We build small robot joints for fingers, wrists and exoskeletons, and supply our own motors, brakes and sensors.
We need a compact strain wave gear reducer, delivered greased and ready to bolt in.

1. Reduction is 30 to 1, with input and output on one axis and endless rotation both ways.
2. Output torque is 0.9 N m rated at 2,000 rpm input, 1.8 N m at every start and stop, and 3.3 N m for a moment.
3. Input speed is 3,500 rpm mean and 8,500 rpm at most.
4. Backlash at the output is 20 arcseconds at most.
5. The output carries the load without an outside bearing: 630 N of thrust toward the input, together with 3.5 N m of tilt.
6. The unit fits in 33 x 33 mm and is at most 35 mm long, input shaft included. It weighs at most 135 g.
7. Our frame centres the output end in a 29 mm H7 through bore, with four M3 screws on a 35.5 mm circle.
8. Our motor bracket centres the input end in a 26 mm H7 through bore, with four M3 screws on a 34 mm circle.
9. The load has a 9 mm centring boss, four M3 screws and two 2.5 mm dowels, all six on a 15.5 mm circle.
10. The motor coupling has a 5 mm bore with a flat (4.5 mm across) and an M2 end screw.
11. Use is indoors, in dust and in any position. Grease stays in.
12. We expect to buy 1,500 a year. This is a premium product: accuracy comes before price, but price still counts.
13. The maker is a precision machine shop with turning, milling, grinding and gear cutting. It can call on heat treaters, platers, foundries, moulders, sheet-metal shops and catalogue suppliers.

The designer's answer:

**What the torque and backlash ask for**

1. Accuracy governs the teeth more than strength does. The mesh lies at about 9.8 mm radius, so 3.3 N m is 3,300 / 9.8 = 337 N, shared by several teeth. Backlash of 20 arcseconds is 0.000097 rad x 9.8 mm = 0.001 mm. No normal tolerance gives that, so cups and housings are measured and paired.
2. The cup flexes twice per input turn, which is 7,000 times a minute at mean speed. It has to stay below its endurance limit.
3. At 75% assumed efficiency the motor gives 0.9 / 30 / 0.75 = 0.04 N m at rated load.

**Fitting the flexing cup into 33 mm**

4. The cup has 60 teeth and the fixed ring 62. Each input turn moves the cup back two teeth, which gives 30 to 1.
5. I choose a cup that closes inward. A hat shape with an outward diaphragm leaves a free centre, but it needs 18.74 mm of wall, 2 x 3.45 mm of diaphragm and 2 x 3.8 mm of screw heads. That is 33.2 mm before any housing.
6. The fixed teeth are cut straight into the housing. A separate ring would save the housing when a tooth is bad, but its fit would add run-out to a mesh that works in microns. The price is a steel housing: 7.5 cm³ x 7.85 = 59 g. The unit's 135 g limit allows it.
7. The module is 0.3. Unshifted, 60 teeth give an 18 mm circle, which is inside the cup's 18.5 mm bore, so the teeth are shifted out by 2.6 modules. Cup teeth are low, 0.375 mm high, with wide roots. This needs a special hob.

**Bending the cup without breaking it**

8. The cam springs the rim out by 0.28 mm. The cup flares from its diaphragm, so the inner end of the teeth moves only 0.28 x 7.5 / 10.5 = 0.20 mm. The hob therefore runs 0.04 mm deeper at the rim and 0.025 mm deeper at the inner end.
9. Thin metal bends with less stress. At the tooth roots the rim is at most 0.155 mm thick, and its nominal bending is 206,000 x 0.078 x 3 x 0.28 / 9.3² = 156 MPa. Notches and tooth loads raise this to an estimated 460 MPa at 1.8 N m. Peened 42CrMo4 at 40 HRC should endure 560 MPa. Twice the thickness would double the bending and use up that margin.
10. The wall is 0.12 mm thick. At 3.3 N m its shear is 3,300 / (2π x 9.31² x 0.12) = 50 MPa. The diaphragm is thinnest, 0.10 mm, out to the wall from 7 mm radius, where shear is 3,300 / (2π x 7² x 0.10) = 107 MPa.
11. Six M2 screws clamp the cup's boss. At 0.54 N m each pulls 0.54 / (0.2 x 0.002) = 1,350 N. That is about 650 MPa, so they must be class 12.9, which the parts list has yet to say. With friction of 0.15 at 4.3 mm radius they hold 6 x 1,350 x 0.15 x 0.0043 = 5.2 N m. A dowel only sets the angle.

**Carrying the load in 2.4 mm of height**

12. The output runs on 34 crossed rollers, 2 mm in diameter, on a 22 mm circle. Two thin 20 x 27 x 4 ball bearings would take 8 mm where the V groove takes 2.4 mm, and the unit would grow to 37 mm.
13. Half the rollers face each way. Thrust gives 630 / (17 x 0.707) = 52 N per roller, and tilt adds up to 4 x 3,500 / (22 x 17 x 0.707) = 53 N. Over 1.29 mm of contact, 105 N gives 0.418 x √(105 / 1.29 x 206,000 / 1) = 1,700 MPa. The 0.002 mm preload adds some 50 N, which makes about 2,100 MPa. Hardened raceways stand about 4,000 MPa at rest.
14. The outer V is ground into the housing. A separate ring small enough for the 26 mm seal bore would have 0.6 mm behind its groove.
15. The inner V is split between output flange and race ring, so the rollers go in with no loading plug to interrupt a raceway.

**Keeping the cam central**

16. Cam and shaft are one piece. A floating coupling would forgive misalignment but adds play and parts. The input's bearing seats and the output's raceways are held within 0.006 mm instead, and the housing's teeth within 0.008 mm.
17. A cam on one bearing could tilt with that bearing's play. Here a sealed 695 bearing sits in the cover and an MR84 in the cam's hub. The MR84 slides on a stub of the output flange. Their centres are 8.4 mm apart, with the cam between them.
18. The cam carries a bought flexible bearing, 14 x 18.5 x 3.5 mm. Its long and short half-axes lie 0.231 mm over and under the mean, because the balls sit further into the cup than the rim.

**Closing both ends**

19. A 20 x 26 x 3 lip seal with a dust lip closes the output. Its lip runs at π x 0.02 x 283 / 60 = 0.3 m/s at most.
20. An O-ring inside the cover's screw circle and the sealed input bearing close the other end.
21. No cable passes through. The load's centring recess has a closed floor, so cables run outside.

**Making 1,500 a year**

All seven made pieces are turned from bar. The quantity doesn't repay forging or casting tools, and the fits need machining anyway.

- Housing, 100Cr6: broached, milled, raceway induction hardened, blackened, then ground while held by its teeth. The bores beyond the teeth are wider than the tooth roots, so the broach runs clear.
- Output flange and race ring, 100Cr6: drilled soft, hardened, ground.
- Flexspline, 42CrMo4: bored while the wall is thick, thinned on a plug, hobbed round, tumbled, peened by a contractor.
- Cam shaft, tempered 42CrMo4: journal ground first, oval milled true to it.
- Input cover, stainless 303: no coating to disturb its fits.
- Clamp ring, C45: turned, drilled, tumbled.
- Bought: rollers, three bearings, seals, screws, dowel, shim, retaining rings.

**Assembly and service**

1. Pair cup and housing. Pick roller and wave bearing grades.
2. Lower the race ring onto the housing's ledge, grease the V and lay in the rollers crosswise.
3. Press the dowel into the output flange, set the flange on the rollers and draw up the race ring with two countersunk screws. In line with their holes the heads reach 9.99 mm radius and the teeth leave 9.80 mm, so each screw goes in 1 mm nearer the axis.
4. Grease the teeth. Fit cup, clamp ring and six screws from the input side.
5. Build cover, cam shaft and bearings on the bench, so no pressing force reaches the cup. Grease the bearings and the cup's wall.
6. Ease this unit in while turning the shaft. The stub enters its bearing 4.0 mm before the end, and the wave bearing meets the cup at 3.6 mm.
7. Tighten the cover with the input running slowly, then press in the lip seal.

For service, four screws release the whole input unit. A worn cup is replaced by one paired to that housing.

**Check against the brief**

- Ratio, coaxial layout, endless rotation: met, 60 and 62 teeth.
- 0.9 and 1.8 N m: to be tested. The estimated fatigue margin is 560 against 460 MPa.
- 3.3 N m: cup wall, diaphragm and clamp hold it. With 210 MPa of flexing the diaphragm sees √(210² + 3 x 107²) = 280 MPa against a yield of about 1,000, and the clamp holds 5.2 N m. The teeth are expected only just to enter mesh without touching tips, so this is to be tested. If they touch, the fixed teeth need more than their 0.025 mm of tip relief.
- 3,500 and 8,500 rpm: to be tested for heat and bearing life.
- Backlash of 20 arcseconds: to be tested on every unit.
- Thrust with tilt: met at about 2,100 MPa static, preload included, against 4,000. Life is to be tested.
- Size: met, 30 x 30 x 31.5 mm in 33 x 33 x 35.
- Mass: met, about 120 g of 135.
- Frame, bracket, load and coupling: met, with a 29 h7 pilot, 26 h7 cover, 9 H7 recess and 5 h6 shaft, and all screws and dowels on the given circles. The tolerance list has yet to give the load's two dowel holes their H7. Load screws may enter 4 mm.
- Grease and dust: to be tested.
- 1,500 a year: possible on these machines, with hand-laid rollers and paired parts as the slow steps.
- Price: not costed. The special hob, broach and grinding weigh on it.

Trade-offs I accept: cups aren't interchangeable, and peening depends on a contractor. The cover hides the mesh, so only an even drag shows that it is seated right. The stainless cover also grows more than the housing: 26.8 x 0.000005 x 30 K = 0.004 mm, which is its least clearance. This one stays open: a warm test must show whether the cover's flange has to be ground smaller.

design.py (build123d, millimetres) builds the pieces and their assembly, and ends with product, the parts list, where each made piece names the folder of its shop programs. Its other words: bodies: what moves as one, the first standing still; joins: how the copies of a body hold; joints: a tree, each at 0 in the pose drawn; flexible: thin and springy; couples: gears, screws, belts and cables; order: each copy with the way it comes from, and how far; show: about six seconds of the product at work; stands: false if it is held, hung or bolted down; mounted: what a wall, door or bench holds; bends: pressed aside as the other moves; part_of: the larger machine; yearly: how many are made in a year; spec: the ratings, loads, sizes and flows of such a product; tolerances: datums, sizes and fits that matter, by piece.

FILE: design.py
"""Strain wave reducer, size 8, 30 to 1, standing with its input shaft down and its output flange up."""
import math

from build123d import *


# Outside of the housing, with heights from its input face; the foot is the input-side flange, the head the output-side one
SQUARE, CORNER_D, EDGE = 30, 40.5, 0.2  # both flanges; their corners are turned
FOOT_T, BARREL_L, HEAD_T = 3, 14, 5
BARREL_D, BARREL_FILLET = 28, 0.4
PILOT_D, PILOT_H, PILOT_FILLET = 29, 2.5, 0.2  # h7, centres the unit in the host's frame
HEAD_H = FOOT_T + BARREL_L
HEAD_TOP = HEAD_H + HEAD_T
HOUSING_L = HEAD_TOP + PILOT_H
MOUNT_THREAD, MOUNT_SINK, HEAD_PCD, FOOT_PCD = 3, 3.4, 35.5, 34  # 4 x M3 for the host's frame, 4 x M3 for a motor bracket
FOUR = range(45, 360, 90)  # angles of hole patterns
LEAD = 0.3  # lead-in of bores and spigots
PLAY, BEARING_FIT = 0.004, 0.005  # a spigot's least clearance, and the input bearing's interference, on the diameter

# Output face
FLANGE_D, FLANGE_PROUD, FLANGE_EDGE = 20, 0.5, 0.15
RECESS_D, RECESS_DEPTH, RECESS_FILLET = 9, 2.4, 0.2  # H7, centres the load
POINT_D, POINT_ANGLE = 3.5, 140  # the drill's point in the recess floor
LOAD_PCD, LOAD_THREAD, LOAD_PIN_D, LOAD_PIN_ANGLES = 15.5, 3, 2.5, (0, 180)  # 4 x M3, and 2 x 2.5 H7 for ISO 8734 dowels
LOAD_THREAD_L, LOAD_PIN_L = 4, 3
OUTPUT_ANGLE = -12

# Lip seal
SEAL_D, SEAL_LEAD, SEAL_SUNK = 26, 0.4, 0.1
SEAL_W, SEAL_SQUEEZE = 3, 0.1  # lip and rim each press by SEAL_SQUEEZE a side
SEAL_H = HOUSING_L - SEAL_SUNK - SEAL_W
SEAL_RIDGES, SEAL_CHANNEL = (10.9, 11.4, 12.3, 12.7), 0.15  # radii of the two ridges, and the depth between them
SEAL_BRIDGE_ANGLE, SEAL_BRIDGE_W = 15, 0.8

# Cross roller bearing: the outer V is in the housing, the inner V is split between output flange and race ring, which are screwed face to face.
# The three raceways are gauged before loading, and the rollers' grade (steps of 0.002) is picked to give the preload.
ROLLER_D, ROLLER_L, ROLLERS, ROLLER_PCD, ROLLER_PRELOAD = 2, 1.9, 34, 22, 0.002
FLANGE_T, COLLAR_T, RACE_RING_T = 6.5, 2, 1.8
RACE_GAP, RACE_RELIEF = 0.4, 0.6  # between the rings, on the radius; width of the relief at the V's root
RACE_H = HOUSING_L + FLANGE_PROUD - FLANGE_T
RACE_BORE, RACE_D = ROLLER_PCD + RACE_GAP, ROLLER_PCD - RACE_GAP
V_DEPTH = (ROLLER_D - ROLLER_PRELOAD) / math.sqrt(2)
V_OUTER, V_INNER, V_RISE = ROLLER_PCD / 2 + V_DEPTH, ROLLER_PCD / 2 - V_DEPTH, V_DEPTH - RACE_GAP / 2
RACE_SCREW_L, RACE_THREAD_L, RACE_SCREW_ANGLES, RACE_SINK, RACE_SCREW_HEAD = 4, 3, (90, 270), 4.7, 4.48  # ISO 10642 M2, between the load's holes
RACE_SCREW_ASIDE = 1  # toward the axis, on their way in
SPIGOT_D, SPIGOT_L, SPIGOT_FILLET = 5, 3.6, 0.3  # centres race ring, cup and clamp ring
STUB_L = 10.6  # the spigot runs on as the support bearing's journal, which guides the wave generator before this meets the cup

# Gearing. The cam springs the cup's rim into the circular spline at both ends of its long axis, and lets it clear on the short one;
# at rated torque 10 of the 60 teeth carry, and each input turn moves the cup back two teeth.
# Cup and housing are paired, and the wave bearing is picked by its ball grade, so that the teeth run without backlash.
RATIO, PRESSURE_ANGLE = 30, 20
MODULE, SHIFT = 0.3, 2.6
THINNING = 0.15  # the cup's form hob has teeth so much thicker than a stock one: wide roots spread the rim's bending
WAVE = 0.28  # how far the cup's rim springs out, and in; the cup flares from its diaphragm, so the teeth's inner end springs 0.2
CROWN = ((0, 0.04), (1, 0.015), (2, 0), (3, 0.025))  # lead crowning for that flare: distance from the rim, and how much deeper the hob runs there
SPLINE_THINNING, SPLINE_TIP_RELIEF = 0.19, 0.025  # the spline's spaces close on the crowned teeth; its tips are eased so that the cup's teeth enter clear of them under load
PASSING, TIP_CLEARANCE = 0.02, 0.04  # between the tips while the cup is round, and over the cup's tips at the rim in full mesh
CUP_TEETH = 2 * RATIO
SPLINE_TEETH = CUP_TEETH + 2
CUP_TIP_R = MODULE * (CUP_TEETH / 2 + SHIFT)  # low teeth, with no addendum
CUP_ROOT_R, ROOT_FILLET = CUP_TIP_R - 1.25 * MODULE, 0.4 * MODULE
SPLINE_TIP_R, SPLINE_ROOT_R = CUP_TIP_R + PASSING, CUP_TIP_R + WAVE + TIP_CLEARANCE

# Flexspline, tempered to 40 HRC, and its clamp ring. Flexing gives 210 MPa in the diaphragm and 330 in the tooth roots; peened, the steel endures 560.
CUP_L, CUP_BORE, CUP_WALL, CUP_CORNER, BAND_L, BAND_TAPER = 11.3, 18.5, 0.12, 0.5, CROWN[-1][0], 1.5
CUP_LEAD, CUP_LEAD_L = 0.04, 0.15  # in the mouth
BOSS_D, BOSS_T, BOSS_FILLET = 11.6, 0.8, 0.4  # as small as the screws allow, which leaves the diaphragm wide
DIAPHRAGM_T, DIAPHRAGM_ROOT, TAPER_D = 0.1, 0.15, 14  # it thickens from TAPER_D to the boss
CUP_DEPTH = CUP_L - BOSS_T
CLAMP_T, CLAMP_ROUND, CLAMP_BORE = 1.4, 0.5, SPIGOT_D + 0.1
CLAMP_D = BOSS_D + 2 * CLAMP_ROUND
CUP_PCD, CUP_SCREW, CUP_SCREW_L, CUP_HOLE, CUP_THREAD_L = 8.6, 2, 6, 2.2, 2.6
DOWEL_D, DOWEL_L, DOWEL_FIT, DOWEL_PLAY, DOWEL_HOLE_L, DOWEL_ANGLE = 2, 6, 0.008, 0.05, 2.6, 30  # ISO 8734, m6 in H7; it clocks race ring, cup and clamp ring
CUP_SCREW_ANGLES = [DOWEL_ANGLE + 40 + 56 * k for k in range(6)]  # with a wider gap for the dowel
CLAMP_POCKET_L = DOWEL_L - DOWEL_HOLE_L - RACE_RING_T - BOSS_T + 0.15  # blind: it shuts the dowel in, and the ring fits one way up only

# The circular spline is cut in the housing: a closed ring with no seat, screws or dowels. The bore on both sides of it clears the broach.
SPLINE_L, NECK_D = 3.6, 20.5
SPLINE_H = RACE_H - RACE_RING_T - CUP_L
SPLINE_TOP = SPLINE_H + SPLINE_L
NECK_TOP = RACE_H - RACE_RING_T - 0.3  # a ledge, which carries the race ring while the rollers are laid
MOUTH_D, MOUTH_L, ORING_LEAD_L = 26.8, 2.7, 0.45  # H5, ground true to the teeth, centres the cover
COVER_PCD, COVER_SCREW, COVER_SCREW_L, COVER_HOLE, COVER_THREAD_L = 23.4, 1.6, 4, 1.8, 3.6  # ISO 4762 M1.6, 12.9, tightened to 0.15 N m

# Input cover, with heights from its outer face
COVER_D, COVER_PROUD = 26, 1.5  # h7, centres a motor bracket
COVER_STEP, POCKET_W, POCKET_FLOOR, LIP_D, LIP_T = COVER_PROUD + 0.1, 3.4, 1, 11.2, 0.6  # its flange and the screws' heads lie inside the housing
COVER_SPIGOT_D, COVER_SPIGOT_L = NECK_D - 0.1, 2.4  # carries the O-ring, inside the screws
COVER_T = COVER_PROUD + MOUTH_L
COVER_L, POCKET_DEPTH = COVER_T + COVER_SPIGOT_L, COVER_T - POCKET_FLOOR
ORING_BORE, ORING_CORD, ORING_GROOVE_D, ORING_GROOVE_W, ORING_H = 19.5, 0.6, 19.6, 0.9, COVER_T + 1.3
MAIN_BORE, MAIN_D, MAIN_W = 5, 13, 4  # ball bearing 695 2RS C3: the fixed one, and the input's seal
BORE_RING_T, BORE_RING_B, BORE_RING_GAP, BORE_GROOVE_D, BORE_GROOVE_W, BORE_RING_PLAY = 1, 1.3, 3, 13.5, 1.1, 0.05  # snap ring SB 13
SEAT_DEPTH = COVER_L - LIP_T
BORE_RING_H = SEAT_DEPTH - MAIN_W - BORE_RING_T - BORE_RING_PLAY

# Where the pieces stand, from the input shaft's tip
HOUSING_Z = 6.5
FLANGE_Z = HOUSING_Z + RACE_H
RACE_RING_Z = FLANGE_Z - RACE_RING_T
CUP_Z = RACE_RING_Z - CUP_L
CLAMP_Z = CUP_Z + CUP_DEPTH - CLAMP_T
COVER_Z = HOUSING_Z - COVER_PROUD
MAIN_TOP = COVER_Z + SEAT_DEPTH
MAIN_Z = MAIN_TOP - MAIN_W

# Cam shaft, with heights from its tip. Its seats are true to the teeth's axis, and the play of its two bearings lets the cam settle between the two meshes.
SHAFT_D, FLAT_ACROSS, FLAT_L = 5, 4.5, 5.5  # h6, for a pinion, pulley or coupling; a hub to 12 across may reach into the cover's bore
END_THREAD, END_THREAD_L = 2, 4  # M2: holds that hub on
MAIN_JOURNAL_D, SHOULDER_D, UNDERCUT_W, UNDERCUT_DEPTH = MAIN_BORE + BEARING_FIT, 6.4, 0.7, 0.1  # k5
SHIM_D, SHIM_T = 10, 0.2  # DIN 988, picked to take up the shaft's end play
CLIP_T, CLIP_GROOVE_D, CLIP_GROOVE_W = 0.6, 4.8, 0.7  # DIN 471
CLIP_Z = MAIN_Z - SHIM_T - CLIP_T
CAM_D, CAM_W, CAM_FIT, CAM_RIM_D, CAM_RIM_T = 14, 3.5, 0.006, 15.5, 1  # the wave bearing's bore, its light fit (as k5) on the oval, and the rim that stops it
CAM_SUNK = 0.1  # inside the cup's rim
CAM_Z = CUP_Z + CAM_SUNK
CAM_WAVE = WAVE * (1 - (CAM_SUNK + CAM_W / 2) / CUP_DEPTH)  # the rim springs further than the balls
OVAL_D = CAM_D - CAM_WAVE**2 / CAM_D  # the mean diameter of that bore, sprung oval with its girth unchanged
CAM_TOP, CAM_LONG, CAM_SHORT = CAM_Z + CAM_W, (OVAL_D + CAM_FIT) / 2 + CAM_WAVE, (OVAL_D + CAM_FIT) / 2 - CAM_WAVE  # finish-milled true to the ground journal, not ground
TIP_BORE, TIP_D, TIP_W = 4, 8, 2  # ball bearing MR84, the floating one: pressed into the cam's hub, it slides on the output flange's stub
TIP_FIT = 0.01  # N5: the seat turns under the load, and its grip alone keeps the bearing in
TIP_SEAT_D, TIP_JOURNAL_D = TIP_D - TIP_FIT, TIP_BORE - PLAY
HUB_D, TIP_RELIEF_D, TIP_RELIEF_L, STUB_HOLE = 11, 7, 0.3, 4.5  # the seat's floor stops the outer ring only
SHAFT_L = CLAMP_Z - CUP_SCREW - 0.6  # clear of the screws' heads
TIP_Z = SHAFT_L - TIP_W
STUB_HOLE_Z = FLANGE_Z - STUB_L - 0.4

# Wave bearing
BALL_D, BALLS, BALL_GROOVE, CAGE_T, CAGE_SUNK = 1.6, 23, 0.1, 0.6, 0.2
WAVE_LEAD, WAVE_LEAD_L = 0.3, 0.65  # on the outer ring's leading edge: more than CAM_WAVE, so that it wedges the round cup open
BALL_R = (CAM_D + CUP_BORE) / 4
RING_T = (CUP_BORE - CAM_D) / 4 - BALL_D / 2 + BALL_GROOVE

PITCH = {1.6: 0.35, 2: 0.4, 2.5: 0.45, 3: 0.5}  # metric coarse threads
REAM_STOCK, REAM_ROOM = 0.1, 0.55  # the drill before a reamer is so much smaller, and goes so much deeper
OVERCUT = 0.03  # tooth spaces run out past the tips
UP, DOWN = (Align.CENTER, Align.CENTER, Align.MIN), (Align.CENTER, Align.CENTER, Align.MAX)


def on_circle(pcd, angles):
    return [(pcd / 2 * math.cos(math.radians(a)), pcd / 2 * math.sin(math.radians(a))) for a in angles]


DOWEL_AT = on_circle(CUP_PCD, [DOWEL_ANGLE])[0]


def up(z):
    return Location((0, 0, z))


def from_above(points, z):
    return [Location((x, y, z)) for x, y in points]


def from_below(points, z):
    return [Location((x, y, z), (180, 0, 0)) for x, y in points]


def half_section(*points):
    """The section of a turned piece, from (radius, height) points."""
    with BuildSketch(Plane.XZ) as section:
        with BuildLine():
            Polyline(*points, close=True)
        make_face()
    return section.sketch


def rim(part, d, z):
    """The round edge of diameter d at height z."""
    return [e for e in part.edges().filter_by(GeomType.CIRCLE) if abs(e.radius - d / 2) < 1e-4 and (e.arc_center - Vector(0, 0, z)).length < 1e-4]


def point_length(d):
    return d / 2 / math.tan(math.radians(POINT_ANGLE / 2))


def drilled_depth(thread, length):
    """A tap drill goes 1.5 pitches past the thread."""
    return length + 1.5 * PITCH[thread] + 0.05


def blind_hole(d, length, drill_d, drill_length):
    """A tapped or reamed hole down from z = 0, with the drilled hole and its point below."""
    r, drill_r = d / 2, drill_d / 2
    with BuildPart() as hole:
        revolve(half_section((0, 0), (r, 0), (r, -length), (drill_r, -length), (drill_r, -drill_length), (0, -drill_length - point_length(drill_d))), Axis.Z)
    return hole.part


def tapped_hole(thread, length):
    return blind_hole(thread, length, thread - PITCH[thread], drilled_depth(thread, length))


def reamed_hole(d, length):
    return blind_hole(d, length, d - REAM_STOCK, length + REAM_ROOM)


def notches(width, radius, angles):
    """Slots that are round about the radius and open to the outside."""
    with BuildSketch() as slots:
        with Locations(*[Rotation(0, 0, a) for a in angles]):
            with Locations((radius + width, 0)):
                SlotCenterToCenter(2 * width, width)
    return slots.sketch


def flank(teeth, shift, thinning, inner_r, outer_r):
    """Three points up one involute flank, as (radius, angle from the middle of the cup's tooth or the spline's space)."""
    alpha = math.radians(PRESSURE_ANGLE)
    base_r, at_pitch = MODULE * teeth / 2 * math.cos(alpha), (math.pi / 2 + 2 * shift * math.tan(alpha) - thinning / MODULE) / teeth
    radii = (inner_r, (inner_r + outer_r) / 2, outer_r)
    return [(r, at_pitch + math.tan(alpha) - alpha - math.tan(math.acos(base_r / r)) + math.acos(base_r / r)) for r in radii]


def spline_flank():
    (tip_r, tip_angle), *rest = flank(SPLINE_TEETH, SHIFT, SPLINE_THINNING, SPLINE_TIP_R - OVERCUT, SPLINE_ROOT_R)
    return [(tip_r, tip_angle + SPLINE_TIP_RELIEF / tip_r), *rest]


def tooth_space(side):
    """The space between two teeth, about +x, from three (radius, angle) points of one of its sides."""
    left, right = ([(r * math.cos(a), way * r * math.sin(a)) for r, a in side] for way in (1, -1))
    with BuildSketch() as space:
        with BuildLine():
            ThreePointArc(*left)
            ThreePointArc(*right)
            Line(left[0], right[0])
            Line(left[-1], right[-1])
        make_face()
    return space.sketch


def crowned_space():
    """One of the cup's tooth spaces, from the rim to where the band runs out into the wall."""
    sections = []
    for z, deeper in (*CROWN, (BAND_L + BAND_TAPER, CROWN[-1][1])):
        side = flank(CUP_TEETH, SHIFT - deeper / MODULE, THINNING, CUP_ROOT_R - deeper, CUP_TIP_R + OVERCUT)
        space = tooth_space([(r, math.pi / CUP_TEETH - a) for r, a in side])
        sections.append(up(z) * fillet(space.vertices().group_by(Axis.X)[0], ROOT_FILLET))
    with BuildPart() as space:
        loft(sections, ruled=True)
    return space.part


def ball_centres():
    """The wave bearing's balls on their oval track, the long axis along x."""
    return [((BALL_R + CAM_WAVE) * math.cos(2 * math.pi * k / BALLS), (BALL_R - CAM_WAVE) * math.sin(2 * math.pi * k / BALLS)) for k in range(BALLS)]


def make_housing():
    space = tooth_space(spline_flank())
    with BuildPart() as housing:
        with BuildSketch(Plane.XY, Plane.XY.offset(HEAD_H)) as squares:
            Rectangle(SQUARE, SQUARE)
            Circle(CORNER_D / 2, mode=Mode.INTERSECT)
        foot, head = squares.sketch.faces().sort_by(Axis.Z)
        extrude(foot, amount=FOOT_T)
        chamfer(housing.edges().filter_by(Plane.XY), EDGE)
        extrude(head, amount=HEAD_T)
        chamfer(housing.edges().group_by(Axis.Z)[-1], EDGE)
        with Locations((0, 0, FOOT_T)):
            Cylinder(BARREL_D / 2, BARREL_L, align=UP)
        with Locations((0, 0, HEAD_TOP)):
            Cylinder(PILOT_D / 2, PILOT_H, align=UP)
        fillet(rim(housing, BARREL_D, FOOT_T) + rim(housing, BARREL_D, HEAD_H), BARREL_FILLET)
        fillet(rim(housing, PILOT_D, HEAD_TOP), PILOT_FILLET)
        chamfer(rim(housing, PILOT_D, HOUSING_L), EDGE)
        # Bores from the input side: mouth, O-ring seat, spline, neck, outer raceway with its relief, seal seat
        relief, neck_r = RACE_RELIEF / 2, NECK_D / 2
        revolve(half_section(
            (0, 0), (MOUTH_D / 2 + LEAD, 0), (MOUTH_D / 2, LEAD), (MOUTH_D / 2, MOUTH_L), (neck_r + EDGE, MOUTH_L), (neck_r, MOUTH_L + ORING_LEAD_L),
            (neck_r, SPLINE_H), (SPLINE_TIP_R + EDGE, SPLINE_H), (SPLINE_TIP_R, SPLINE_H + EDGE), (SPLINE_TIP_R, SPLINE_TOP), (neck_r, SPLINE_TOP),
            (neck_r, NECK_TOP), (RACE_BORE / 2, NECK_TOP),
            (RACE_BORE / 2, RACE_H - V_RISE), (V_OUTER - relief, RACE_H - relief), (V_OUTER, RACE_H - relief),
            (V_OUTER, RACE_H + relief), (V_OUTER - relief, RACE_H + relief), (RACE_BORE / 2, RACE_H + V_RISE), (RACE_BORE / 2, SEAL_H),
            (SEAL_D / 2, SEAL_H), (SEAL_D / 2, HOUSING_L - SEAL_LEAD), (SEAL_D / 2 + SEAL_LEAD, HOUSING_L), (0, HOUSING_L)), Axis.Z, mode=Mode.SUBTRACT)
        with Locations(*from_above(on_circle(HEAD_PCD, FOUR), HEAD_TOP)):
            CounterSinkHole(MOUNT_THREAD / 2, MOUNT_SINK / 2, HEAD_T, 90)
        with Locations(*from_below(on_circle(FOOT_PCD, FOUR), 0)):
            CounterSinkHole(MOUNT_THREAD / 2, MOUNT_SINK / 2, FOOT_T, 90)
        with Locations(*from_below(on_circle(COVER_PCD, FOUR), MOUTH_L)):
            add(tapped_hole(COVER_SCREW, COVER_THREAD_L), mode=Mode.SUBTRACT)
        with BuildSketch(Plane.XY.offset(SPLINE_H)) as spaces:
            with PolarLocations(0, SPLINE_TEETH, 180 / SPLINE_TEETH):
                add(space)
        extrude(spaces.sketch, amount=SPLINE_L, mode=Mode.SUBTRACT)
    return housing.part


def make_output_flange():
    """Its origin is in the plane of the rollers, where it meets the race ring."""
    floor, spigot_r, stub_r = FLANGE_T - RECESS_DEPTH, (SPIGOT_D - PLAY) / 2, TIP_JOURNAL_D / 2
    with BuildPart() as flange:
        revolve(half_section(
            (0, floor - point_length(POINT_D)), (POINT_D / 2, floor), (RECESS_D / 2, floor), (RECESS_D / 2, FLANGE_T), (FLANGE_D / 2, FLANGE_T),
            (FLANGE_D / 2, COLLAR_T), (RACE_D / 2, COLLAR_T), (RACE_D / 2, V_RISE), (V_INNER, 0), (spigot_r, 0),
            (spigot_r, -SPIGOT_L), (stub_r, stub_r - spigot_r - SPIGOT_L), (stub_r, -STUB_L), (0, -STUB_L)), Axis.Z)
        chamfer(rim(flange, FLANGE_D, FLANGE_T) + rim(flange, RECESS_D, FLANGE_T), FLANGE_EDGE)
        chamfer(rim(flange, TIP_JOURNAL_D, -STUB_L), LEAD)
        fillet(rim(flange, RECESS_D, floor), RECESS_FILLET)
        fillet(rim(flange, 2 * spigot_r, 0), SPIGOT_FILLET)
        with Locations(*from_above(on_circle(LOAD_PCD, FOUR), FLANGE_T)):
            add(tapped_hole(LOAD_THREAD, LOAD_THREAD_L), mode=Mode.SUBTRACT)
        with Locations(*from_above(on_circle(LOAD_PCD, LOAD_PIN_ANGLES), FLANGE_T)):
            add(reamed_hole(LOAD_PIN_D, LOAD_PIN_L), mode=Mode.SUBTRACT)
        with Locations(*from_below(on_circle(CUP_PCD, CUP_SCREW_ANGLES), 0)):
            add(tapped_hole(CUP_SCREW, CUP_THREAD_L), mode=Mode.SUBTRACT)
        with Locations(*from_below(on_circle(LOAD_PCD, RACE_SCREW_ANGLES), 0)):
            add(tapped_hole(CUP_SCREW, RACE_THREAD_L), mode=Mode.SUBTRACT)
        with Locations(*from_below([DOWEL_AT], 0)):
            add(reamed_hole(DOWEL_D, DOWEL_HOLE_L), mode=Mode.SUBTRACT)
    return flange.part


def make_race_ring():
    with BuildPart() as ring:
        Cylinder(RACE_D / 2, RACE_RING_T, align=UP)
        Hole(SPIGOT_D / 2)
        chamfer(rim(ring, RACE_D, RACE_RING_T), V_RISE)  # the raceway
        chamfer(rim(ring, SPIGOT_D, RACE_RING_T), SPIGOT_FILLET)
        with Locations(*on_circle(CUP_PCD, [DOWEL_ANGLE, *CUP_SCREW_ANGLES])):
            Hole(CUP_HOLE / 2)
        with Locations(*from_below(on_circle(LOAD_PCD, RACE_SCREW_ANGLES), 0)):
            CounterSinkHole(CUP_HOLE / 2, RACE_SINK / 2, RACE_RING_T, 90)
    return ring.part


def make_flexspline():
    """The cup round, as it is cut, with its tips just clear of the spline's."""
    bore_r, wall_r, bottom, space = CUP_BORE / 2, CUP_BORE / 2 + CUP_WALL, CUP_DEPTH + DIAPHRAGM_T, crowned_space()
    with BuildPart() as cup:
        revolve(half_section(
            (bore_r, CUP_LEAD_L), (bore_r + CUP_LEAD, 0), (CUP_TIP_R, 0), (CUP_TIP_R, BAND_L), (wall_r, BAND_L + BAND_TAPER), (wall_r, bottom), (TAPER_D / 2, bottom),
            (BOSS_D / 2, CUP_DEPTH + DIAPHRAGM_ROOT), (BOSS_D / 2, CUP_L), (SPIGOT_D / 2, CUP_L), (SPIGOT_D / 2, CUP_DEPTH), (bore_r, CUP_DEPTH)), Axis.Z)
        fillet(rim(cup, 2 * wall_r, bottom), CUP_CORNER + DIAPHRAGM_T)
        fillet(rim(cup, CUP_BORE, CUP_DEPTH), CUP_CORNER)
        fillet(rim(cup, BOSS_D, CUP_DEPTH + DIAPHRAGM_ROOT), BOSS_FILLET)
        chamfer(rim(cup, SPIGOT_D, CUP_L), EDGE)
        with Locations(*on_circle(CUP_PCD, CUP_SCREW_ANGLES)):
            Hole(CUP_HOLE / 2)
        with Locations(DOWEL_AT):
            Hole((DOWEL_D + DOWEL_PLAY) / 2)
        with PolarLocations(0, CUP_TEETH):
            add(space, mode=Mode.SUBTRACT)
    return cup.part


def make_clamp_ring():
    with BuildPart() as ring:
        Cylinder(CLAMP_D / 2, CLAMP_T, align=UP)
        fillet(rim(ring, CLAMP_D, CLAMP_T), CLAMP_ROUND)  # it bears on the boss only, with no sharp edge next to the diaphragm
        Hole(CLAMP_BORE / 2)
        chamfer(rim(ring, CLAMP_BORE, CLAMP_T), EDGE)
        with Locations(*on_circle(CUP_PCD, CUP_SCREW_ANGLES)):
            Hole(CUP_HOLE / 2)
        with Locations((*DOWEL_AT, CLAMP_T)):
            Hole(CUP_HOLE / 2, CLAMP_POCKET_L)
    return ring.part


def make_input_cover():
    seat_r, flange_r, spigot_r, groove = MAIN_D / 2, (MOUTH_D - PLAY) / 2, COVER_SPIGOT_D / 2, ORING_GROOVE_W / 2
    with BuildPart() as cover:
        revolve(half_section(
            (seat_r, 0), (COVER_D / 2, 0), (COVER_D / 2, COVER_STEP), (flange_r, COVER_STEP), (flange_r, COVER_T), (spigot_r, COVER_T),
            (spigot_r, ORING_H - groove), (ORING_GROOVE_D / 2, ORING_H - groove), (ORING_GROOVE_D / 2, ORING_H + groove), (spigot_r, ORING_H + groove),
            (spigot_r, COVER_L), (LIP_D / 2, COVER_L), (LIP_D / 2, SEAT_DEPTH), (seat_r, SEAT_DEPTH), (seat_r, BORE_RING_H + BORE_GROOVE_W),
            (BORE_GROOVE_D / 2, BORE_RING_H + BORE_GROOVE_W), (BORE_GROOVE_D / 2, BORE_RING_H), (seat_r, BORE_RING_H)), Axis.Z)
        chamfer(rim(cover, COVER_D, 0) + rim(cover, MAIN_D, 0) + rim(cover, 2 * flange_r, COVER_T), LEAD)
        chamfer(rim(cover, COVER_SPIGOT_D, COVER_L), EDGE)
        extrude(notches(POCKET_W, COVER_PCD / 2, FOUR), amount=POCKET_DEPTH, mode=Mode.SUBTRACT)
        with Locations(*on_circle(COVER_PCD, FOUR)):
            Hole(COVER_HOLE / 2)
    return cover.part


def make_cam_shaft():
    """Input shaft and oval cam in one piece, the cam's long axis along x."""
    r, main_r, seat_r, groove_top, rim_top = SHAFT_D / 2, MAIN_JOURNAL_D / 2, TIP_SEAT_D / 2, CLIP_Z + CLIP_GROOVE_W, CAM_TOP + CAM_RIM_T
    with BuildPart() as shaft:
        revolve(half_section(
            (0, 0), (r, 0), (r, CLIP_Z), (CLIP_GROOVE_D / 2, CLIP_Z), (CLIP_GROOVE_D / 2, groove_top), (main_r, groove_top),
            (main_r, MAIN_TOP - UNDERCUT_W), (r - UNDERCUT_DEPTH, MAIN_TOP - UNDERCUT_W), (r - UNDERCUT_DEPTH, MAIN_TOP), (SHOULDER_D / 2, MAIN_TOP),
            (SHOULDER_D / 2, CAM_TOP), (CAM_RIM_D / 2, CAM_TOP), (CAM_RIM_D / 2, rim_top), (HUB_D / 2, rim_top), (HUB_D / 2, SHAFT_L), (0, SHAFT_L)), Axis.Z)
        chamfer(rim(shaft, SHAFT_D, 0) + rim(shaft, HUB_D, SHAFT_L), LEAD)
        with BuildSketch(Plane.XY.offset(CAM_Z)):
            Ellipse(CAM_LONG, CAM_SHORT)
        extrude(amount=CAM_W)
        chamfer(shaft.edges().filter_by(GeomType.ELLIPSE).sort_by(Axis.Z)[0], LEAD)
        with Locations((0, r - FLAT_ACROSS, 0)):
            Box(SHAFT_D, SHAFT_D, FLAT_L, align=(Align.CENTER, Align.MAX, Align.MIN), mode=Mode.SUBTRACT)
        # The support bearing's seat, and room for the output flange's stub
        revolve(half_section(
            (0, SHAFT_L), (seat_r + LEAD, SHAFT_L), (seat_r, SHAFT_L - LEAD), (seat_r, TIP_Z), (TIP_RELIEF_D / 2, TIP_Z), (TIP_RELIEF_D / 2, TIP_Z - TIP_RELIEF_L),
            (STUB_HOLE / 2, TIP_Z - TIP_RELIEF_L), (STUB_HOLE / 2, STUB_HOLE_Z), (0, STUB_HOLE_Z - point_length(STUB_HOLE))), Axis.Z, mode=Mode.SUBTRACT)
        with Locations(*from_below([(0, 0)], 0)):
            add(tapped_hole(END_THREAD, END_THREAD_L), mode=Mode.SUBTRACT)
    return shaft.part


def make_wave_bearing_inner_ring():
    """As it sits on the cam, sprung oval."""
    with BuildPart() as ring:
        with BuildSketch(Plane.XZ):
            with Locations((CAM_D / 2, 0)):
                Rectangle(RING_T, CAM_W, align=(Align.MIN, Align.CENTER))
            with Locations((BALL_R, 0)):
                Circle(BALL_D / 2, mode=Mode.SUBTRACT)
        revolve(axis=Axis.Z)
        scale(by=((OVAL_D + 2 * CAM_WAVE) / CAM_D, (OVAL_D - 2 * CAM_WAVE) / CAM_D, 1))
    return ring.part


def make_wave_bearing_outer_ring():
    """Round, like the cup that it turns with. Its lead-in lies on the side away from the cage's back."""
    r, end = CUP_BORE / 2, CAM_W / 2
    with BuildPart() as ring:
        revolve(half_section((r - RING_T, -end), (r, -end), (r, end - WAVE_LEAD_L), (r - WAVE_LEAD, end), (r - RING_T, end)), Axis.Z)
        Torus(BALL_R, BALL_D / 2, mode=Mode.SUBTRACT)
        chamfer(rim(ring, CUP_BORE, -end), EDGE / 2)
    return ring.part


def make_wave_bearing_cage():
    """A crown: its back faces the input, and its fingers reach between the balls."""
    with BuildPart() as cage:
        with BuildSketch(Plane.XY.offset(CAGE_SUNK - CAM_W / 2)):
            Ellipse(BALL_R + CAM_WAVE + CAGE_T / 2, BALL_R - CAM_WAVE + CAGE_T / 2)
            Ellipse(BALL_R + CAM_WAVE - CAGE_T / 2, BALL_R - CAM_WAVE - CAGE_T / 2, mode=Mode.SUBTRACT)
        extrude(amount=CAM_W / 2 - CAGE_SUNK + BALL_D / 3)
        with Locations(*[Location((x, y, 0), (0, 0, math.degrees(math.atan2(y, x)))) for x, y in ball_centres()]):
            Cylinder(BALL_D / 2 + 0.02, 2 * CAGE_T, rotation=(0, 90, 0), mode=Mode.SUBTRACT)
    return cage.part


def make_wave_bearing_ball():
    with BuildPart() as ball:
        Sphere(BALL_D / 2)
    return ball.part


def make_cross_roller():
    with BuildPart() as roller:
        Cylinder(ROLLER_D / 2, ROLLER_L)
        chamfer(roller.edges().filter_by(GeomType.CIRCLE), 0.1)
    return roller.part


def make_inner_ring(bore, outside, width):
    with BuildPart() as ring:
        Cylinder(bore / 2 + 0.15 * (outside - bore), width, align=UP)
        Hole(bore / 2)
        chamfer(rim(ring, bore, 0) + rim(ring, bore, width), 0.03 * bore)
    return ring.part


def make_outer_ring(bore, outside, width):
    inner_r, shoulder_r, back = bore / 2 + 0.15 * (outside - bore) + 0.05, outside / 2 - 0.12 * (outside - bore), 0.08 * width
    with BuildPart() as ring:
        revolve(half_section((inner_r, back), (shoulder_r, back), (shoulder_r, 0), (outside / 2, 0), (outside / 2, width), (shoulder_r, width), (shoulder_r, width - back), (inner_r, width - back)), Axis.Z)
        chamfer(rim(ring, outside, 0) + rim(ring, outside, width), 0.015 * outside)
    return ring.part


def make_lip_seal():
    """Air side up, with a dust lip above the grease lip."""
    r, outer, (a, b, c, d), top = FLANGE_D / 2, SEAL_D / 2 + SEAL_SQUEEZE, SEAL_RIDGES, SEAL_W
    with BuildPart() as seal:
        revolve(half_section(
            (outer, 0.4), (outer, top - 0.4), (d, top), (c, top), (c, top - SEAL_CHANNEL), (b, top - SEAL_CHANNEL), (b, top), (a, top),
            (r + 0.55, top - 0.45), (r + 0.3, top - 0.3), (r, top - 0.3), (r, top - 0.55), (r + 0.5, top - 1.1), (r - SEAL_SQUEEZE, 0.8),
            (r + 0.45, 0.3), (r + 0.85, 0.3), (r + 1.1, top - 1.1), (outer - 0.8, top - 1.1), (outer - 0.8, 0), (outer - 0.25, 0)), Axis.Z)
        with BuildSketch(Plane.XY.offset(top)):
            with PolarLocations((b + c) / 2, 2, SEAL_BRIDGE_ANGLE):
                Rectangle(c - b + 0.1, SEAL_BRIDGE_W)
        extrude(amount=-SEAL_CHANNEL)
    return seal.part


def make_o_ring():
    with BuildPart() as ring:
        Torus((ORING_GROOVE_D + ORING_CORD) / 2, ORING_CORD / 2)
    return ring.part


def make_cap_screw(d, length, head_d, key):
    """ISO 4762."""
    with BuildPart() as screw:
        Cylinder(head_d / 2, d, align=UP)
        Cylinder(d / 2, length, align=DOWN)
        chamfer(rim(screw, head_d, d), 0.07 * d)
        chamfer(rim(screw, d, -length), 0.12 * d)
        with BuildSketch(Plane.XY.offset(d)):
            RegularPolygon(key / 2, 6, major_radius=False)
        extrude(amount=-0.55 * d, mode=Mode.SUBTRACT)
    return screw.part


def make_race_screw():
    """ISO 10642."""
    r, head_r = CUP_SCREW / 2, RACE_SCREW_HEAD / 2
    with BuildPart() as screw:
        revolve(half_section((0, 0), (head_r, 0), (r, r - head_r), (r, -RACE_SCREW_L), (0, -RACE_SCREW_L)), Axis.Z)
        chamfer(rim(screw, CUP_SCREW, -RACE_SCREW_L), 0.2)
        with BuildSketch():
            RegularPolygon(1.3 / 2, 6, major_radius=False)
        extrude(amount=-0.9, mode=Mode.SUBTRACT)
    return screw.part


def make_dowel():
    with BuildPart() as dowel:
        Cylinder((DOWEL_D + DOWEL_FIT) / 2, DOWEL_L, align=UP)
        chamfer(dowel.edges().filter_by(GeomType.CIRCLE), LEAD)
    return dowel.part


def make_shim():
    with BuildPart() as shim:
        Cylinder(SHIM_D / 2, SHIM_T, align=UP)
        Hole(SHAFT_D / 2 + 0.03)
    return shim.part


def make_shaft_circlip():
    """DIN 471, sprung into its groove."""
    r, back, lug_h, lug_w, gap, hole = CLIP_GROOVE_D / 2, 1.1, 2.5, 1.7, 0.8, 1
    across = (gap + lug_w) / 2
    with BuildPart() as clip:
        with BuildSketch():
            with Locations((0, 0.2 * back)):
                Circle(r + 0.8 * back)
            with Locations((-across, -0.6 * r), (across, -0.6 * r)):
                Rectangle(lug_w, r + lug_h, align=(Align.CENTER, Align.MAX))
            Circle(r + lug_h, mode=Mode.INTERSECT)
            Circle(r, mode=Mode.SUBTRACT)
            Rectangle(gap, r + 2 * lug_h, align=(Align.CENTER, Align.MAX), mode=Mode.SUBTRACT)
            with Locations(*[(side * across, -math.sqrt((r + lug_h - hole) ** 2 - across**2)) for side in (-1, 1)]):
                Circle(hole / 2, mode=Mode.SUBTRACT)
        extrude(amount=CLIP_T)
    return clip.part


def make_bore_snap_ring():
    """Without lugs, so that the shaft's circlip turns inside it."""
    with BuildPart() as ring:
        with BuildSketch():
            Circle(BORE_GROOVE_D / 2)
            Circle(BORE_GROOVE_D / 2 - BORE_RING_B, mode=Mode.SUBTRACT)
            Rectangle(BORE_RING_GAP, BORE_GROOVE_D, align=(Align.CENTER, Align.MIN), mode=Mode.SUBTRACT)
        extrude(amount=BORE_RING_T)
    return ring.part


def copies(name, count):
    return [f"{name}-{k + 1}" for k in range(count)]


def roller_angle(k):
    return 360 * k / ROLLERS


def roller_step(k):
    """Each roller slides down the race ring's cone into the outer V."""
    a = math.radians(roller_angle(k))
    return {"put": [f"Cross roller-{k + 1}"], "path": [[-1.4 * math.cos(a), -1.4 * math.sin(a), 1.4], [0, 0, 8]]}


def race_screw_step(k):
    """Each goes in nearer the axis, so that its head passes the spline's teeth, and is set under its hole behind them."""
    x, y = on_circle(2 * RACE_SCREW_ASIDE, [RACE_SCREW_ANGLES[k] + OUTPUT_ANGLE])[0]
    return {"put": [f"Race screw, thread lock-{k + 1}"], "path": [[0, 0, -5], [-x, -y, 0], [0, 0, -19]]}

if __name__ == "__main__":
    output, wave = Rotation(0, 0, OUTPUT_ANGLE), up(CAM_Z + CAM_W / 2)
    roller, ball, race_screw = make_cross_roller(), make_wave_bearing_ball(), make_race_screw()
    cup_screw, cover_screw = make_cap_screw(CUP_SCREW, CUP_SCREW_L, 3.8, 1.5), make_cap_screw(COVER_SCREW, COVER_SCREW_L, 3, 1.5)
    race_screws = from_below(on_circle(LOAD_PCD, RACE_SCREW_ANGLES), RACE_RING_Z + (RACE_SINK - RACE_SCREW_HEAD) / 2)
    rollers = [Rotation(0, 0, roller_angle(k)) * Location((ROLLER_PCD / 2, 0, FLANGE_Z), (0, 45 if k % 2 else -45, 0)) for k in range(ROLLERS)]
    assembly = Compound(children=[
        up(HOUSING_Z) * make_housing(),  # Housing-1
        up(HOUSING_Z + SEAL_H) * make_lip_seal(),  # Lip seal-1
        up(COVER_Z) * make_input_cover(),  # Input cover-1
        up(COVER_Z + ORING_H) * make_o_ring(),  # O-ring-1
        *[place * cover_screw for place in from_below(on_circle(COVER_PCD, FOUR), COVER_Z + POCKET_DEPTH)],  # Cover screw, thread lock
        up(MAIN_Z) * make_outer_ring(MAIN_BORE, MAIN_D, MAIN_W),  # Input bearing outer ring-1
        up(MAIN_Z - BORE_RING_T) * make_bore_snap_ring(),  # Bore snap ring-1
        output * up(FLANGE_Z) * make_output_flange(),  # Output flange-1
        output * Location((*DOWEL_AT, FLANGE_Z + DOWEL_HOLE_L - DOWEL_L)) * make_dowel(),  # Dowel-1
        output * up(RACE_RING_Z) * make_race_ring(),  # Race ring-1
        *[output * place * race_screw for place in race_screws],  # Race screw, thread lock
        *[place * roller for place in rollers],  # Cross roller
        output * up(CUP_Z) * make_flexspline(),  # Flexspline-1
        output * up(CLAMP_Z) * make_clamp_ring(),  # Clamp ring-1
        *[output * place * cup_screw for place in from_below(on_circle(CUP_PCD, CUP_SCREW_ANGLES), CLAMP_Z)],  # Flexspline screw, thread lock
        up(TIP_Z) * make_inner_ring(TIP_BORE, TIP_D, TIP_W),  # Support bearing inner ring-1
        wave * make_wave_bearing_outer_ring(),  # Wave bearing outer ring-1
        up(0) * make_cam_shaft(),  # Cam shaft-1
        wave * make_wave_bearing_inner_ring(),  # Wave bearing inner ring-1
        wave * make_wave_bearing_cage(),  # Wave bearing cage-1
        *[wave * Location((x, y, 0)) * ball for x, y in ball_centres()],  # Wave bearing ball
        up(MAIN_Z) * make_inner_ring(MAIN_BORE, MAIN_D, MAIN_W),  # Input bearing inner ring-1
        up(TIP_Z) * make_outer_ring(TIP_BORE, TIP_D, TIP_W),  # Support bearing outer ring-1
        up(MAIN_Z - SHIM_T) * make_shim(),  # Shim-1
        up(CLIP_Z) * make_shaft_circlip(),  # Shaft circlip-1
    ])

WAVE_BEARING = f"flexible ball bearing 14 x 18.5 x 3.5 P4 for a size 8 wave generator, radial clearance 0.003 to 0.018 by ball grade, outer ring with a {WAVE_LEAD} x {WAVE_LEAD_L} lead-in"
WAVE_BEARING_COPIES = ["Wave bearing inner ring-1", "Wave bearing cage-1", *copies("Wave bearing ball", BALLS)]
MAIN_BEARING, TIP_BEARING = "sealed ball bearing 695 2RS C3 P5, 5 x 13 x 4, greased", "ball bearing MR84 C3 P5, 4 x 8 x 2"
ABOVE, BELOW = [0, 0, 1], [0, 0, -1]
RATED_NM, PEAK_NM = 0.9, 3.3  # at the output: at 2,000 rpm input, and for a moment
TRUE, GAUGED = 0.006, [-0.004, 0.004]  # the zone round the axis for all that centres the mesh; the band across raceways, cup teeth and cam, which graded rollers and balls take up
RACEWAY = {"size": GAUGED, "position": TRUE, "ra": 0.2}

product = {
    "name": "Strain wave reducer, size 8, 30 to 1",
    "yearly": 1500,
    "pieces": {
        "Housing": {"folder": "housing", "material": "bearing steel 100Cr6", "finish": "blackened steel"},  # tempered to 30 HRC for the teeth, with an induction hardened raceway
        "Output flange": {"folder": "output_flange", "material": "bearing steel 100Cr6", "finish": "bright steel"},
        "Race ring": {"folder": "race_ring", "material": "bearing steel 100Cr6", "finish": "bright steel"},
        "Flexspline": {"folder": "flexspline", "material": "alloy steel 42CrMo4", "finish": "bright steel", "flexible": True},
        "Clamp ring": {"folder": "clamp_ring", "material": "steel C45", "finish": "steel"},
        "Input cover": {"folder": "input_cover", "material": "stainless steel 303", "finish": "stainless steel"},
        "Cam shaft": {"folder": "cam_shaft", "material": "alloy steel 42CrMo4", "finish": "bright steel"},
        "Cross roller": {"bought": "cylindrical bearing roller 2 x 1.9, ground and graded in steps of 0.002", "material": "bearing steel", "finish": "bright steel", "grams": 0.046},
        "Wave bearing inner ring": {"bought": WAVE_BEARING, "material": "bearing steel", "finish": "bright steel", "grams": 0.5},
        "Wave bearing outer ring": {"bought": WAVE_BEARING, "material": "bearing steel", "finish": "bright steel", "grams": 0.6, "flexible": True},
        "Wave bearing ball": {"bought": WAVE_BEARING, "material": "bearing steel", "finish": "bright steel", "grams": 0.017},
        "Wave bearing cage": {"bought": WAVE_BEARING, "material": "PA6", "finish": "#d8c81e plastic", "grams": 0.05},
        "Input bearing inner ring": {"bought": MAIN_BEARING, "material": "bearing steel", "finish": "bright steel", "grams": 0.7},
        "Input bearing outer ring": {"bought": MAIN_BEARING, "material": "bearing steel", "finish": "bright steel", "grams": 1.6},
        "Support bearing inner ring": {"bought": TIP_BEARING, "material": "bearing steel", "finish": "bright steel", "grams": 0.13},
        "Support bearing outer ring": {"bought": TIP_BEARING, "material": "bearing steel", "finish": "bright steel", "grams": 0.26},
        "Lip seal": {"bought": "rotary shaft seal 20 x 26 x 3 with dust lip, nbr", "material": "rubber", "finish": "black rubber", "grams": 1.1},  # it has a steel insert
        "O-ring": {"bought": f"ORING {ORING_BORE}x{ORING_CORD}"},
        "Flexspline screw, thread lock": {"bought": f"ISO4762 M{CUP_SCREW}x{CUP_SCREW_L}"},
        "Cover screw, thread lock": {"bought": f"ISO4762 M{COVER_SCREW}x{COVER_SCREW_L}"},
        "Race screw, thread lock": {"bought": f"ISO10642 M{CUP_SCREW}x{RACE_SCREW_L}"},
        "Dowel": {"bought": "hardened dowel pin 2 m6 x 6, steel, ISO 8734", "material": "hardened steel, 60 HRC", "finish": "ground steel", "grams": 0.15},
        "Shim": {"bought": "shim ring 5 x 10 x 0.2, steel, DIN 988", "material": "steel strip, cold rolled", "finish": "steel", "grams": 0.092},
        "Shaft circlip": {"bought": "shaft circlip DIN 471 5 x 0.6, groove 4.8 x 0.7", "material": "spring steel", "finish": "blackened spring steel", "grams": 0.09, "flexible": True},
        "Bore snap ring": {"bought": "bore snap ring SB 13 x 1, lugless circlip, groove 13.5 x 1.1", "material": "spring steel", "finish": "blackened spring steel", "grams": 0.36, "flexible": True},
    },
    "bodies": {
        "frame": ["Housing-1"],
        "output": ["Output flange-1", "Dowel-1", "Race ring-1", *copies("Race screw, thread lock", 2), *copies("Cross roller", ROLLERS),
                   "Flexspline-1", "Clamp ring-1", *copies("Flexspline screw, thread lock", 6), "Support bearing inner ring-1", "Wave bearing outer ring-1"],
        "input": ["Cam shaft-1", *WAVE_BEARING_COPIES, "Input bearing inner ring-1", "Support bearing outer ring-1", "Shim-1", "Shaft circlip-1"],
    },
    # The dowel (m6 in H7) and the input bearing have light standard fits; floors, shoulders and rings keep them in place
    # The cam's oval turns the wave bearing's inner ring, so its fit holds only the gear's thrust
    "joins": [
        ["Lip seal-1", "Housing-1", "press"], ["Dowel-1", "Output flange-1", "press"],
        ["Wave bearing inner ring-1", "Cam shaft-1", "press"], ["Input bearing inner ring-1", "Cam shaft-1", "press"],
        ["Support bearing outer ring-1", "Cam shaft-1", "press"],
        ["Shaft circlip-1", "Cam shaft-1", "snap"], ["Bore snap ring-1", "Input cover-1", "snap"],
    ],
    "joints": [
        {"name": "input", "type": "hinge", "on": "frame", "moves": "input", "at": [0, 0, MAIN_Z], "axis": ABOVE},
        {"name": "output", "type": "hinge", "on": "frame", "moves": "output", "at": [0, 0, FLANGE_Z], "axis": ABOVE},
    ],
    # The toothless cam drives the cup by springing it; the teeth that set the ratio are the cup's and the housing's
    "couples": [{"follows": "output", "drive": "input", "ratio": -1 / RATIO, "between": ["Flexspline-1", "Cam shaft-1"]}],
    "bends": [["Flexspline-1", "Wave bearing outer ring-1"], *[["Wave bearing outer ring-1", name] for name in copies("Wave bearing ball", BALLS)]],
    # The unit takes 1 g of lithium grease on a synthetic oil, laid in at the steps that say so; it is not drawn
    "order": [
        {"put": ["Housing-1"]},
        {"put": ["Race ring-1"], "from": ABOVE, "travel": 10},  # it lies on the neck's ledge until its screws draw it up; 0.3 g of grease in the V holds the rollers
        *[roller_step(k) for k in range(ROLLERS)],
        {"group": "flange", "steps": [
            {"put": ["Output flange-1"]},
            {"put": ["Dowel-1"], "from": BELOW, "travel": 11}]},  # pressed to the end of its reamed hole
        {"put": ["@flange"], "from": ABOVE, "travel": 18},
        *[race_screw_step(k) for k in range(2)],
        {"put": ["Flexspline-1"], "from": BELOW, "travel": 18},  # 0.3 g of grease on the teeth
        {"put": ["Clamp ring-1"], "from": BELOW, "travel": 18},
        *[{"put": [f"Flexspline screw, thread lock-{k}"], "from": BELOW, "travel": 22} for k in (1, 4, 2, 5, 3, 6)],  # crosswise
        {"group": "cover", "steps": [
            {"put": ["Input cover-1"]},
            {"put": ["Input bearing outer ring-1", "Input bearing inner ring-1"], "from": BELOW, "travel": 8},
            {"put": ["Bore snap ring-1"], "from": BELOW, "travel": 4},
            {"put": ["O-ring-1"], "from": ABOVE, "travel": 3}]},
        {"group": "input unit", "steps": [  # all three bearings are pressed on the bench, with the cam shaft itself on the anvil
            {"put": ["Cam shaft-1"]},
            {"put": ["Support bearing outer ring-1", "Support bearing inner ring-1"], "from": ABOVE, "travel": 4},
            {"put": [*WAVE_BEARING_COPIES, "Wave bearing outer ring-1"], "from": BELOW, "travel": 18},  # 0.4 g of grease in both bearings and on the cup's wall
            {"put": ["@cover"], "from": BELOW, "travel": 13},  # a sleeve presses the inner ring to its shoulder, while the hub's face stands on a ring anvil
            {"put": ["Shim-1"], "from": BELOW, "travel": 9},
            {"put": ["Shaft circlip-1"], "from": BELOW, "travel": 9}]},
        {"put": ["@input unit"], "from": BELOW, "travel": 14},  # its shaft is turned meanwhile: an even drag shows that the mesh's two zones lie opposite
        {"put": copies("Cover screw, thread lock", 4), "from": BELOW, "travel": 9},  # crosswise with the input running, so that the cover settles on the mesh
        {"put": ["Lip seal-1"], "from": ABOVE, "travel": 5},
    ],
    "show": [{"move": {"input": 720}, "seconds": 1.5}, {"move": {"input": 180 * RATIO}, "seconds": 3, "steady": True}, {"move": {"input": 90 * RATIO}, "seconds": 1.5}],
    "tolerances": {
        "Housing": {"general": "ISO 2768-fH", "datums": [[COVER_PCD / 2, 0, MOUTH_L], [MOUTH_D / 2, 0, MOUTH_L / 2]], "features": [
            {"at": [MOUTH_D / 2, 0, MOUTH_L / 2], "size": "H5", "ra": 0.8},
            {"at": [SPLINE_TIP_R, 0, SPLINE_H + SPLINE_L / 2], "size": "H6", "position": 0.008},  # the teeth, which the broach cuts together with their tips
            {"at": [NECK_D / 2, 0, SPLINE_H - 1], "size": "H8", "ra": 0.8},
            *[{"at": [V_OUTER - V_DEPTH / 2, 0, RACE_H + side * V_DEPTH / 2], **RACEWAY} for side in (-1, 1)],
            {"at": [PILOT_D / 2, 0, HEAD_TOP + 1], "size": "h7", "position": 0.04}, {"at": [SEAL_D / 2, 0, SEAL_H + 1], "size": "H8"}]},
        "Output flange": {"general": "ISO 2768-fH", "datums": [[LOAD_PCD / 2, 0, 0], [(SPIGOT_D - PLAY) / 2, 0, -SPIGOT_L / 2]], "features": [
            {"at": [(SPIGOT_D - PLAY) / 2, 0, -SPIGOT_L / 2], "size": "h5"}, {"at": [TIP_JOURNAL_D / 2, 0, 2 - STUB_L], "size": "h5", "position": TRUE, "ra": 0.4},
            {"at": [V_INNER + V_DEPTH / 2, 0, V_DEPTH / 2], **RACEWAY}, {"at": [*DOWEL_AT, 1], "d": DOWEL_D, "size": "H7", "position": 0.015},
            {"at": [RECESS_D / 2, 0, FLANGE_T - 1], "size": "H7", "position": 0.01}, {"at": [FLANGE_D / 2, 0, FLANGE_T - 2], "size": "h8", "ra": 0.4}]},
        "Race ring": {"general": "ISO 2768-fH", "datums": [[LOAD_PCD / 2, 0, RACE_RING_T], [SPIGOT_D / 2, 0, RACE_RING_T / 2]], "features": [
            {"at": [SPIGOT_D / 2, 0, RACE_RING_T / 2], "size": "H5"}, {"at": [V_INNER + V_DEPTH / 2, 0, RACE_RING_T - V_DEPTH / 2], **RACEWAY},
            {"at": [LOAD_PCD / 2, 0, 0], "place": 0.01}]},
        "Flexspline": {"general": "ISO 2768-fH", "datums": [[TAPER_D / 2, 0, CUP_DEPTH], [CUP_BORE / 2, 0, BAND_L / 2]], "features": [
            {"at": [CUP_BORE / 2, 0, BAND_L / 2], "size": "H6", "ra": 0.4}, {"at": [CUP_BORE / 2 + CUP_WALL, 0, CUP_L / 2], "size": "js6", "position": 0.02, "ra": 0.4},
            {"at": [CUP_TIP_R * math.cos(math.pi / CUP_TEETH), CUP_TIP_R * math.sin(math.pi / CUP_TEETH), BAND_L / 2], "size": "h7", "position": 0.02},
            {"at": [CUP_ROOT_R, 0, CROWN[2][0]], "size": GAUGED, "position": TRUE},  # the teeth at their crown, hobbed on a plug in the bore
            {"at": [TAPER_D / 2 + 0.5, 0, CUP_DEPTH + DIAPHRAGM_T], "place": 0.01, "ra": 0.4}, {"at": [SPIGOT_D / 2, 0, CUP_DEPTH + LEAD], "size": "H6", "position": 0.01},
            {"at": [*DOWEL_AT, CUP_DEPTH + LEAD], "d": DOWEL_D + DOWEL_PLAY, "size": "H10", "position": 0.03}]},
        "Clamp ring": {"general": "ISO 2768-fH", "features": [{"at": [CLAMP_BORE / 2, 0, CLAMP_T / 2], "size": "H11"}]},
        "Input cover": {"general": "ISO 2768-fH", "datums": [[COVER_PCD / 2, 0, COVER_T], [(MOUTH_D - PLAY) / 2, 0, POCKET_DEPTH]], "features": [
            {"at": [(MOUTH_D - PLAY) / 2, 0, POCKET_DEPTH], "size": "h5"}, {"at": [MAIN_D / 2, 0, SEAT_DEPTH - 2], "size": "H6", "position": TRUE},
            {"at": [ORING_GROOVE_D / 2, 0, ORING_H], "size": "h8"}, {"at": [COVER_SPIGOT_D / 2, 0, COVER_T + LEAD], "size": "h8"}, {"at": [0, COVER_D / 2, 1], "size": "h7"}]},
        "Cam shaft": {"general": "ISO 2768-fH", "datums": [[(SHAFT_D + SHOULDER_D) / 4, 0, MAIN_TOP], [MAIN_JOURNAL_D / 2, 0, MAIN_Z + 2]], "features": [
            {"at": [MAIN_JOURNAL_D / 2, 0, MAIN_Z + 2], "size": "js5", "ra": 0.4}, {"at": [TIP_SEAT_D / 2, 0, TIP_Z + 1], "size": "JS5", "position": TRUE},
            *[{"at": [x, y, CAM_Z + CAM_W / 2], "size": GAUGED, "position": TRUE, "ra": 0.8} for x, y in ((CAM_LONG, 0), (0, CAM_SHORT))],  # both axes of the oval
            {"at": [SHAFT_D / 2, 0, 2], "size": "h6", "position": 0.01, "ra": 0.4}]},
    },
    "stands": False,
    "mounted": ["Housing-1"],
    "part_of": "robot joint",
    "spec": {
        "grams": 120,
        "size": [SQUARE, SQUARE, FLANGE_Z + FLANGE_T],
        "rpm": 3500,  # mean input speed; 8,500 at most
        "work": [{"drive": "input", "by": "motor", "out": "output", "travel": 360 / RATIO, "newtons": 1000 * RATED_NM}],
        "loads": [{"joint": "output", "newton_metres": PEAK_NM}, {"on": "Output flange-1", "newtons": 630, "way": BELOW, "at": [0, 0, FLANGE_Z + FLANGE_T]}],
    },
}
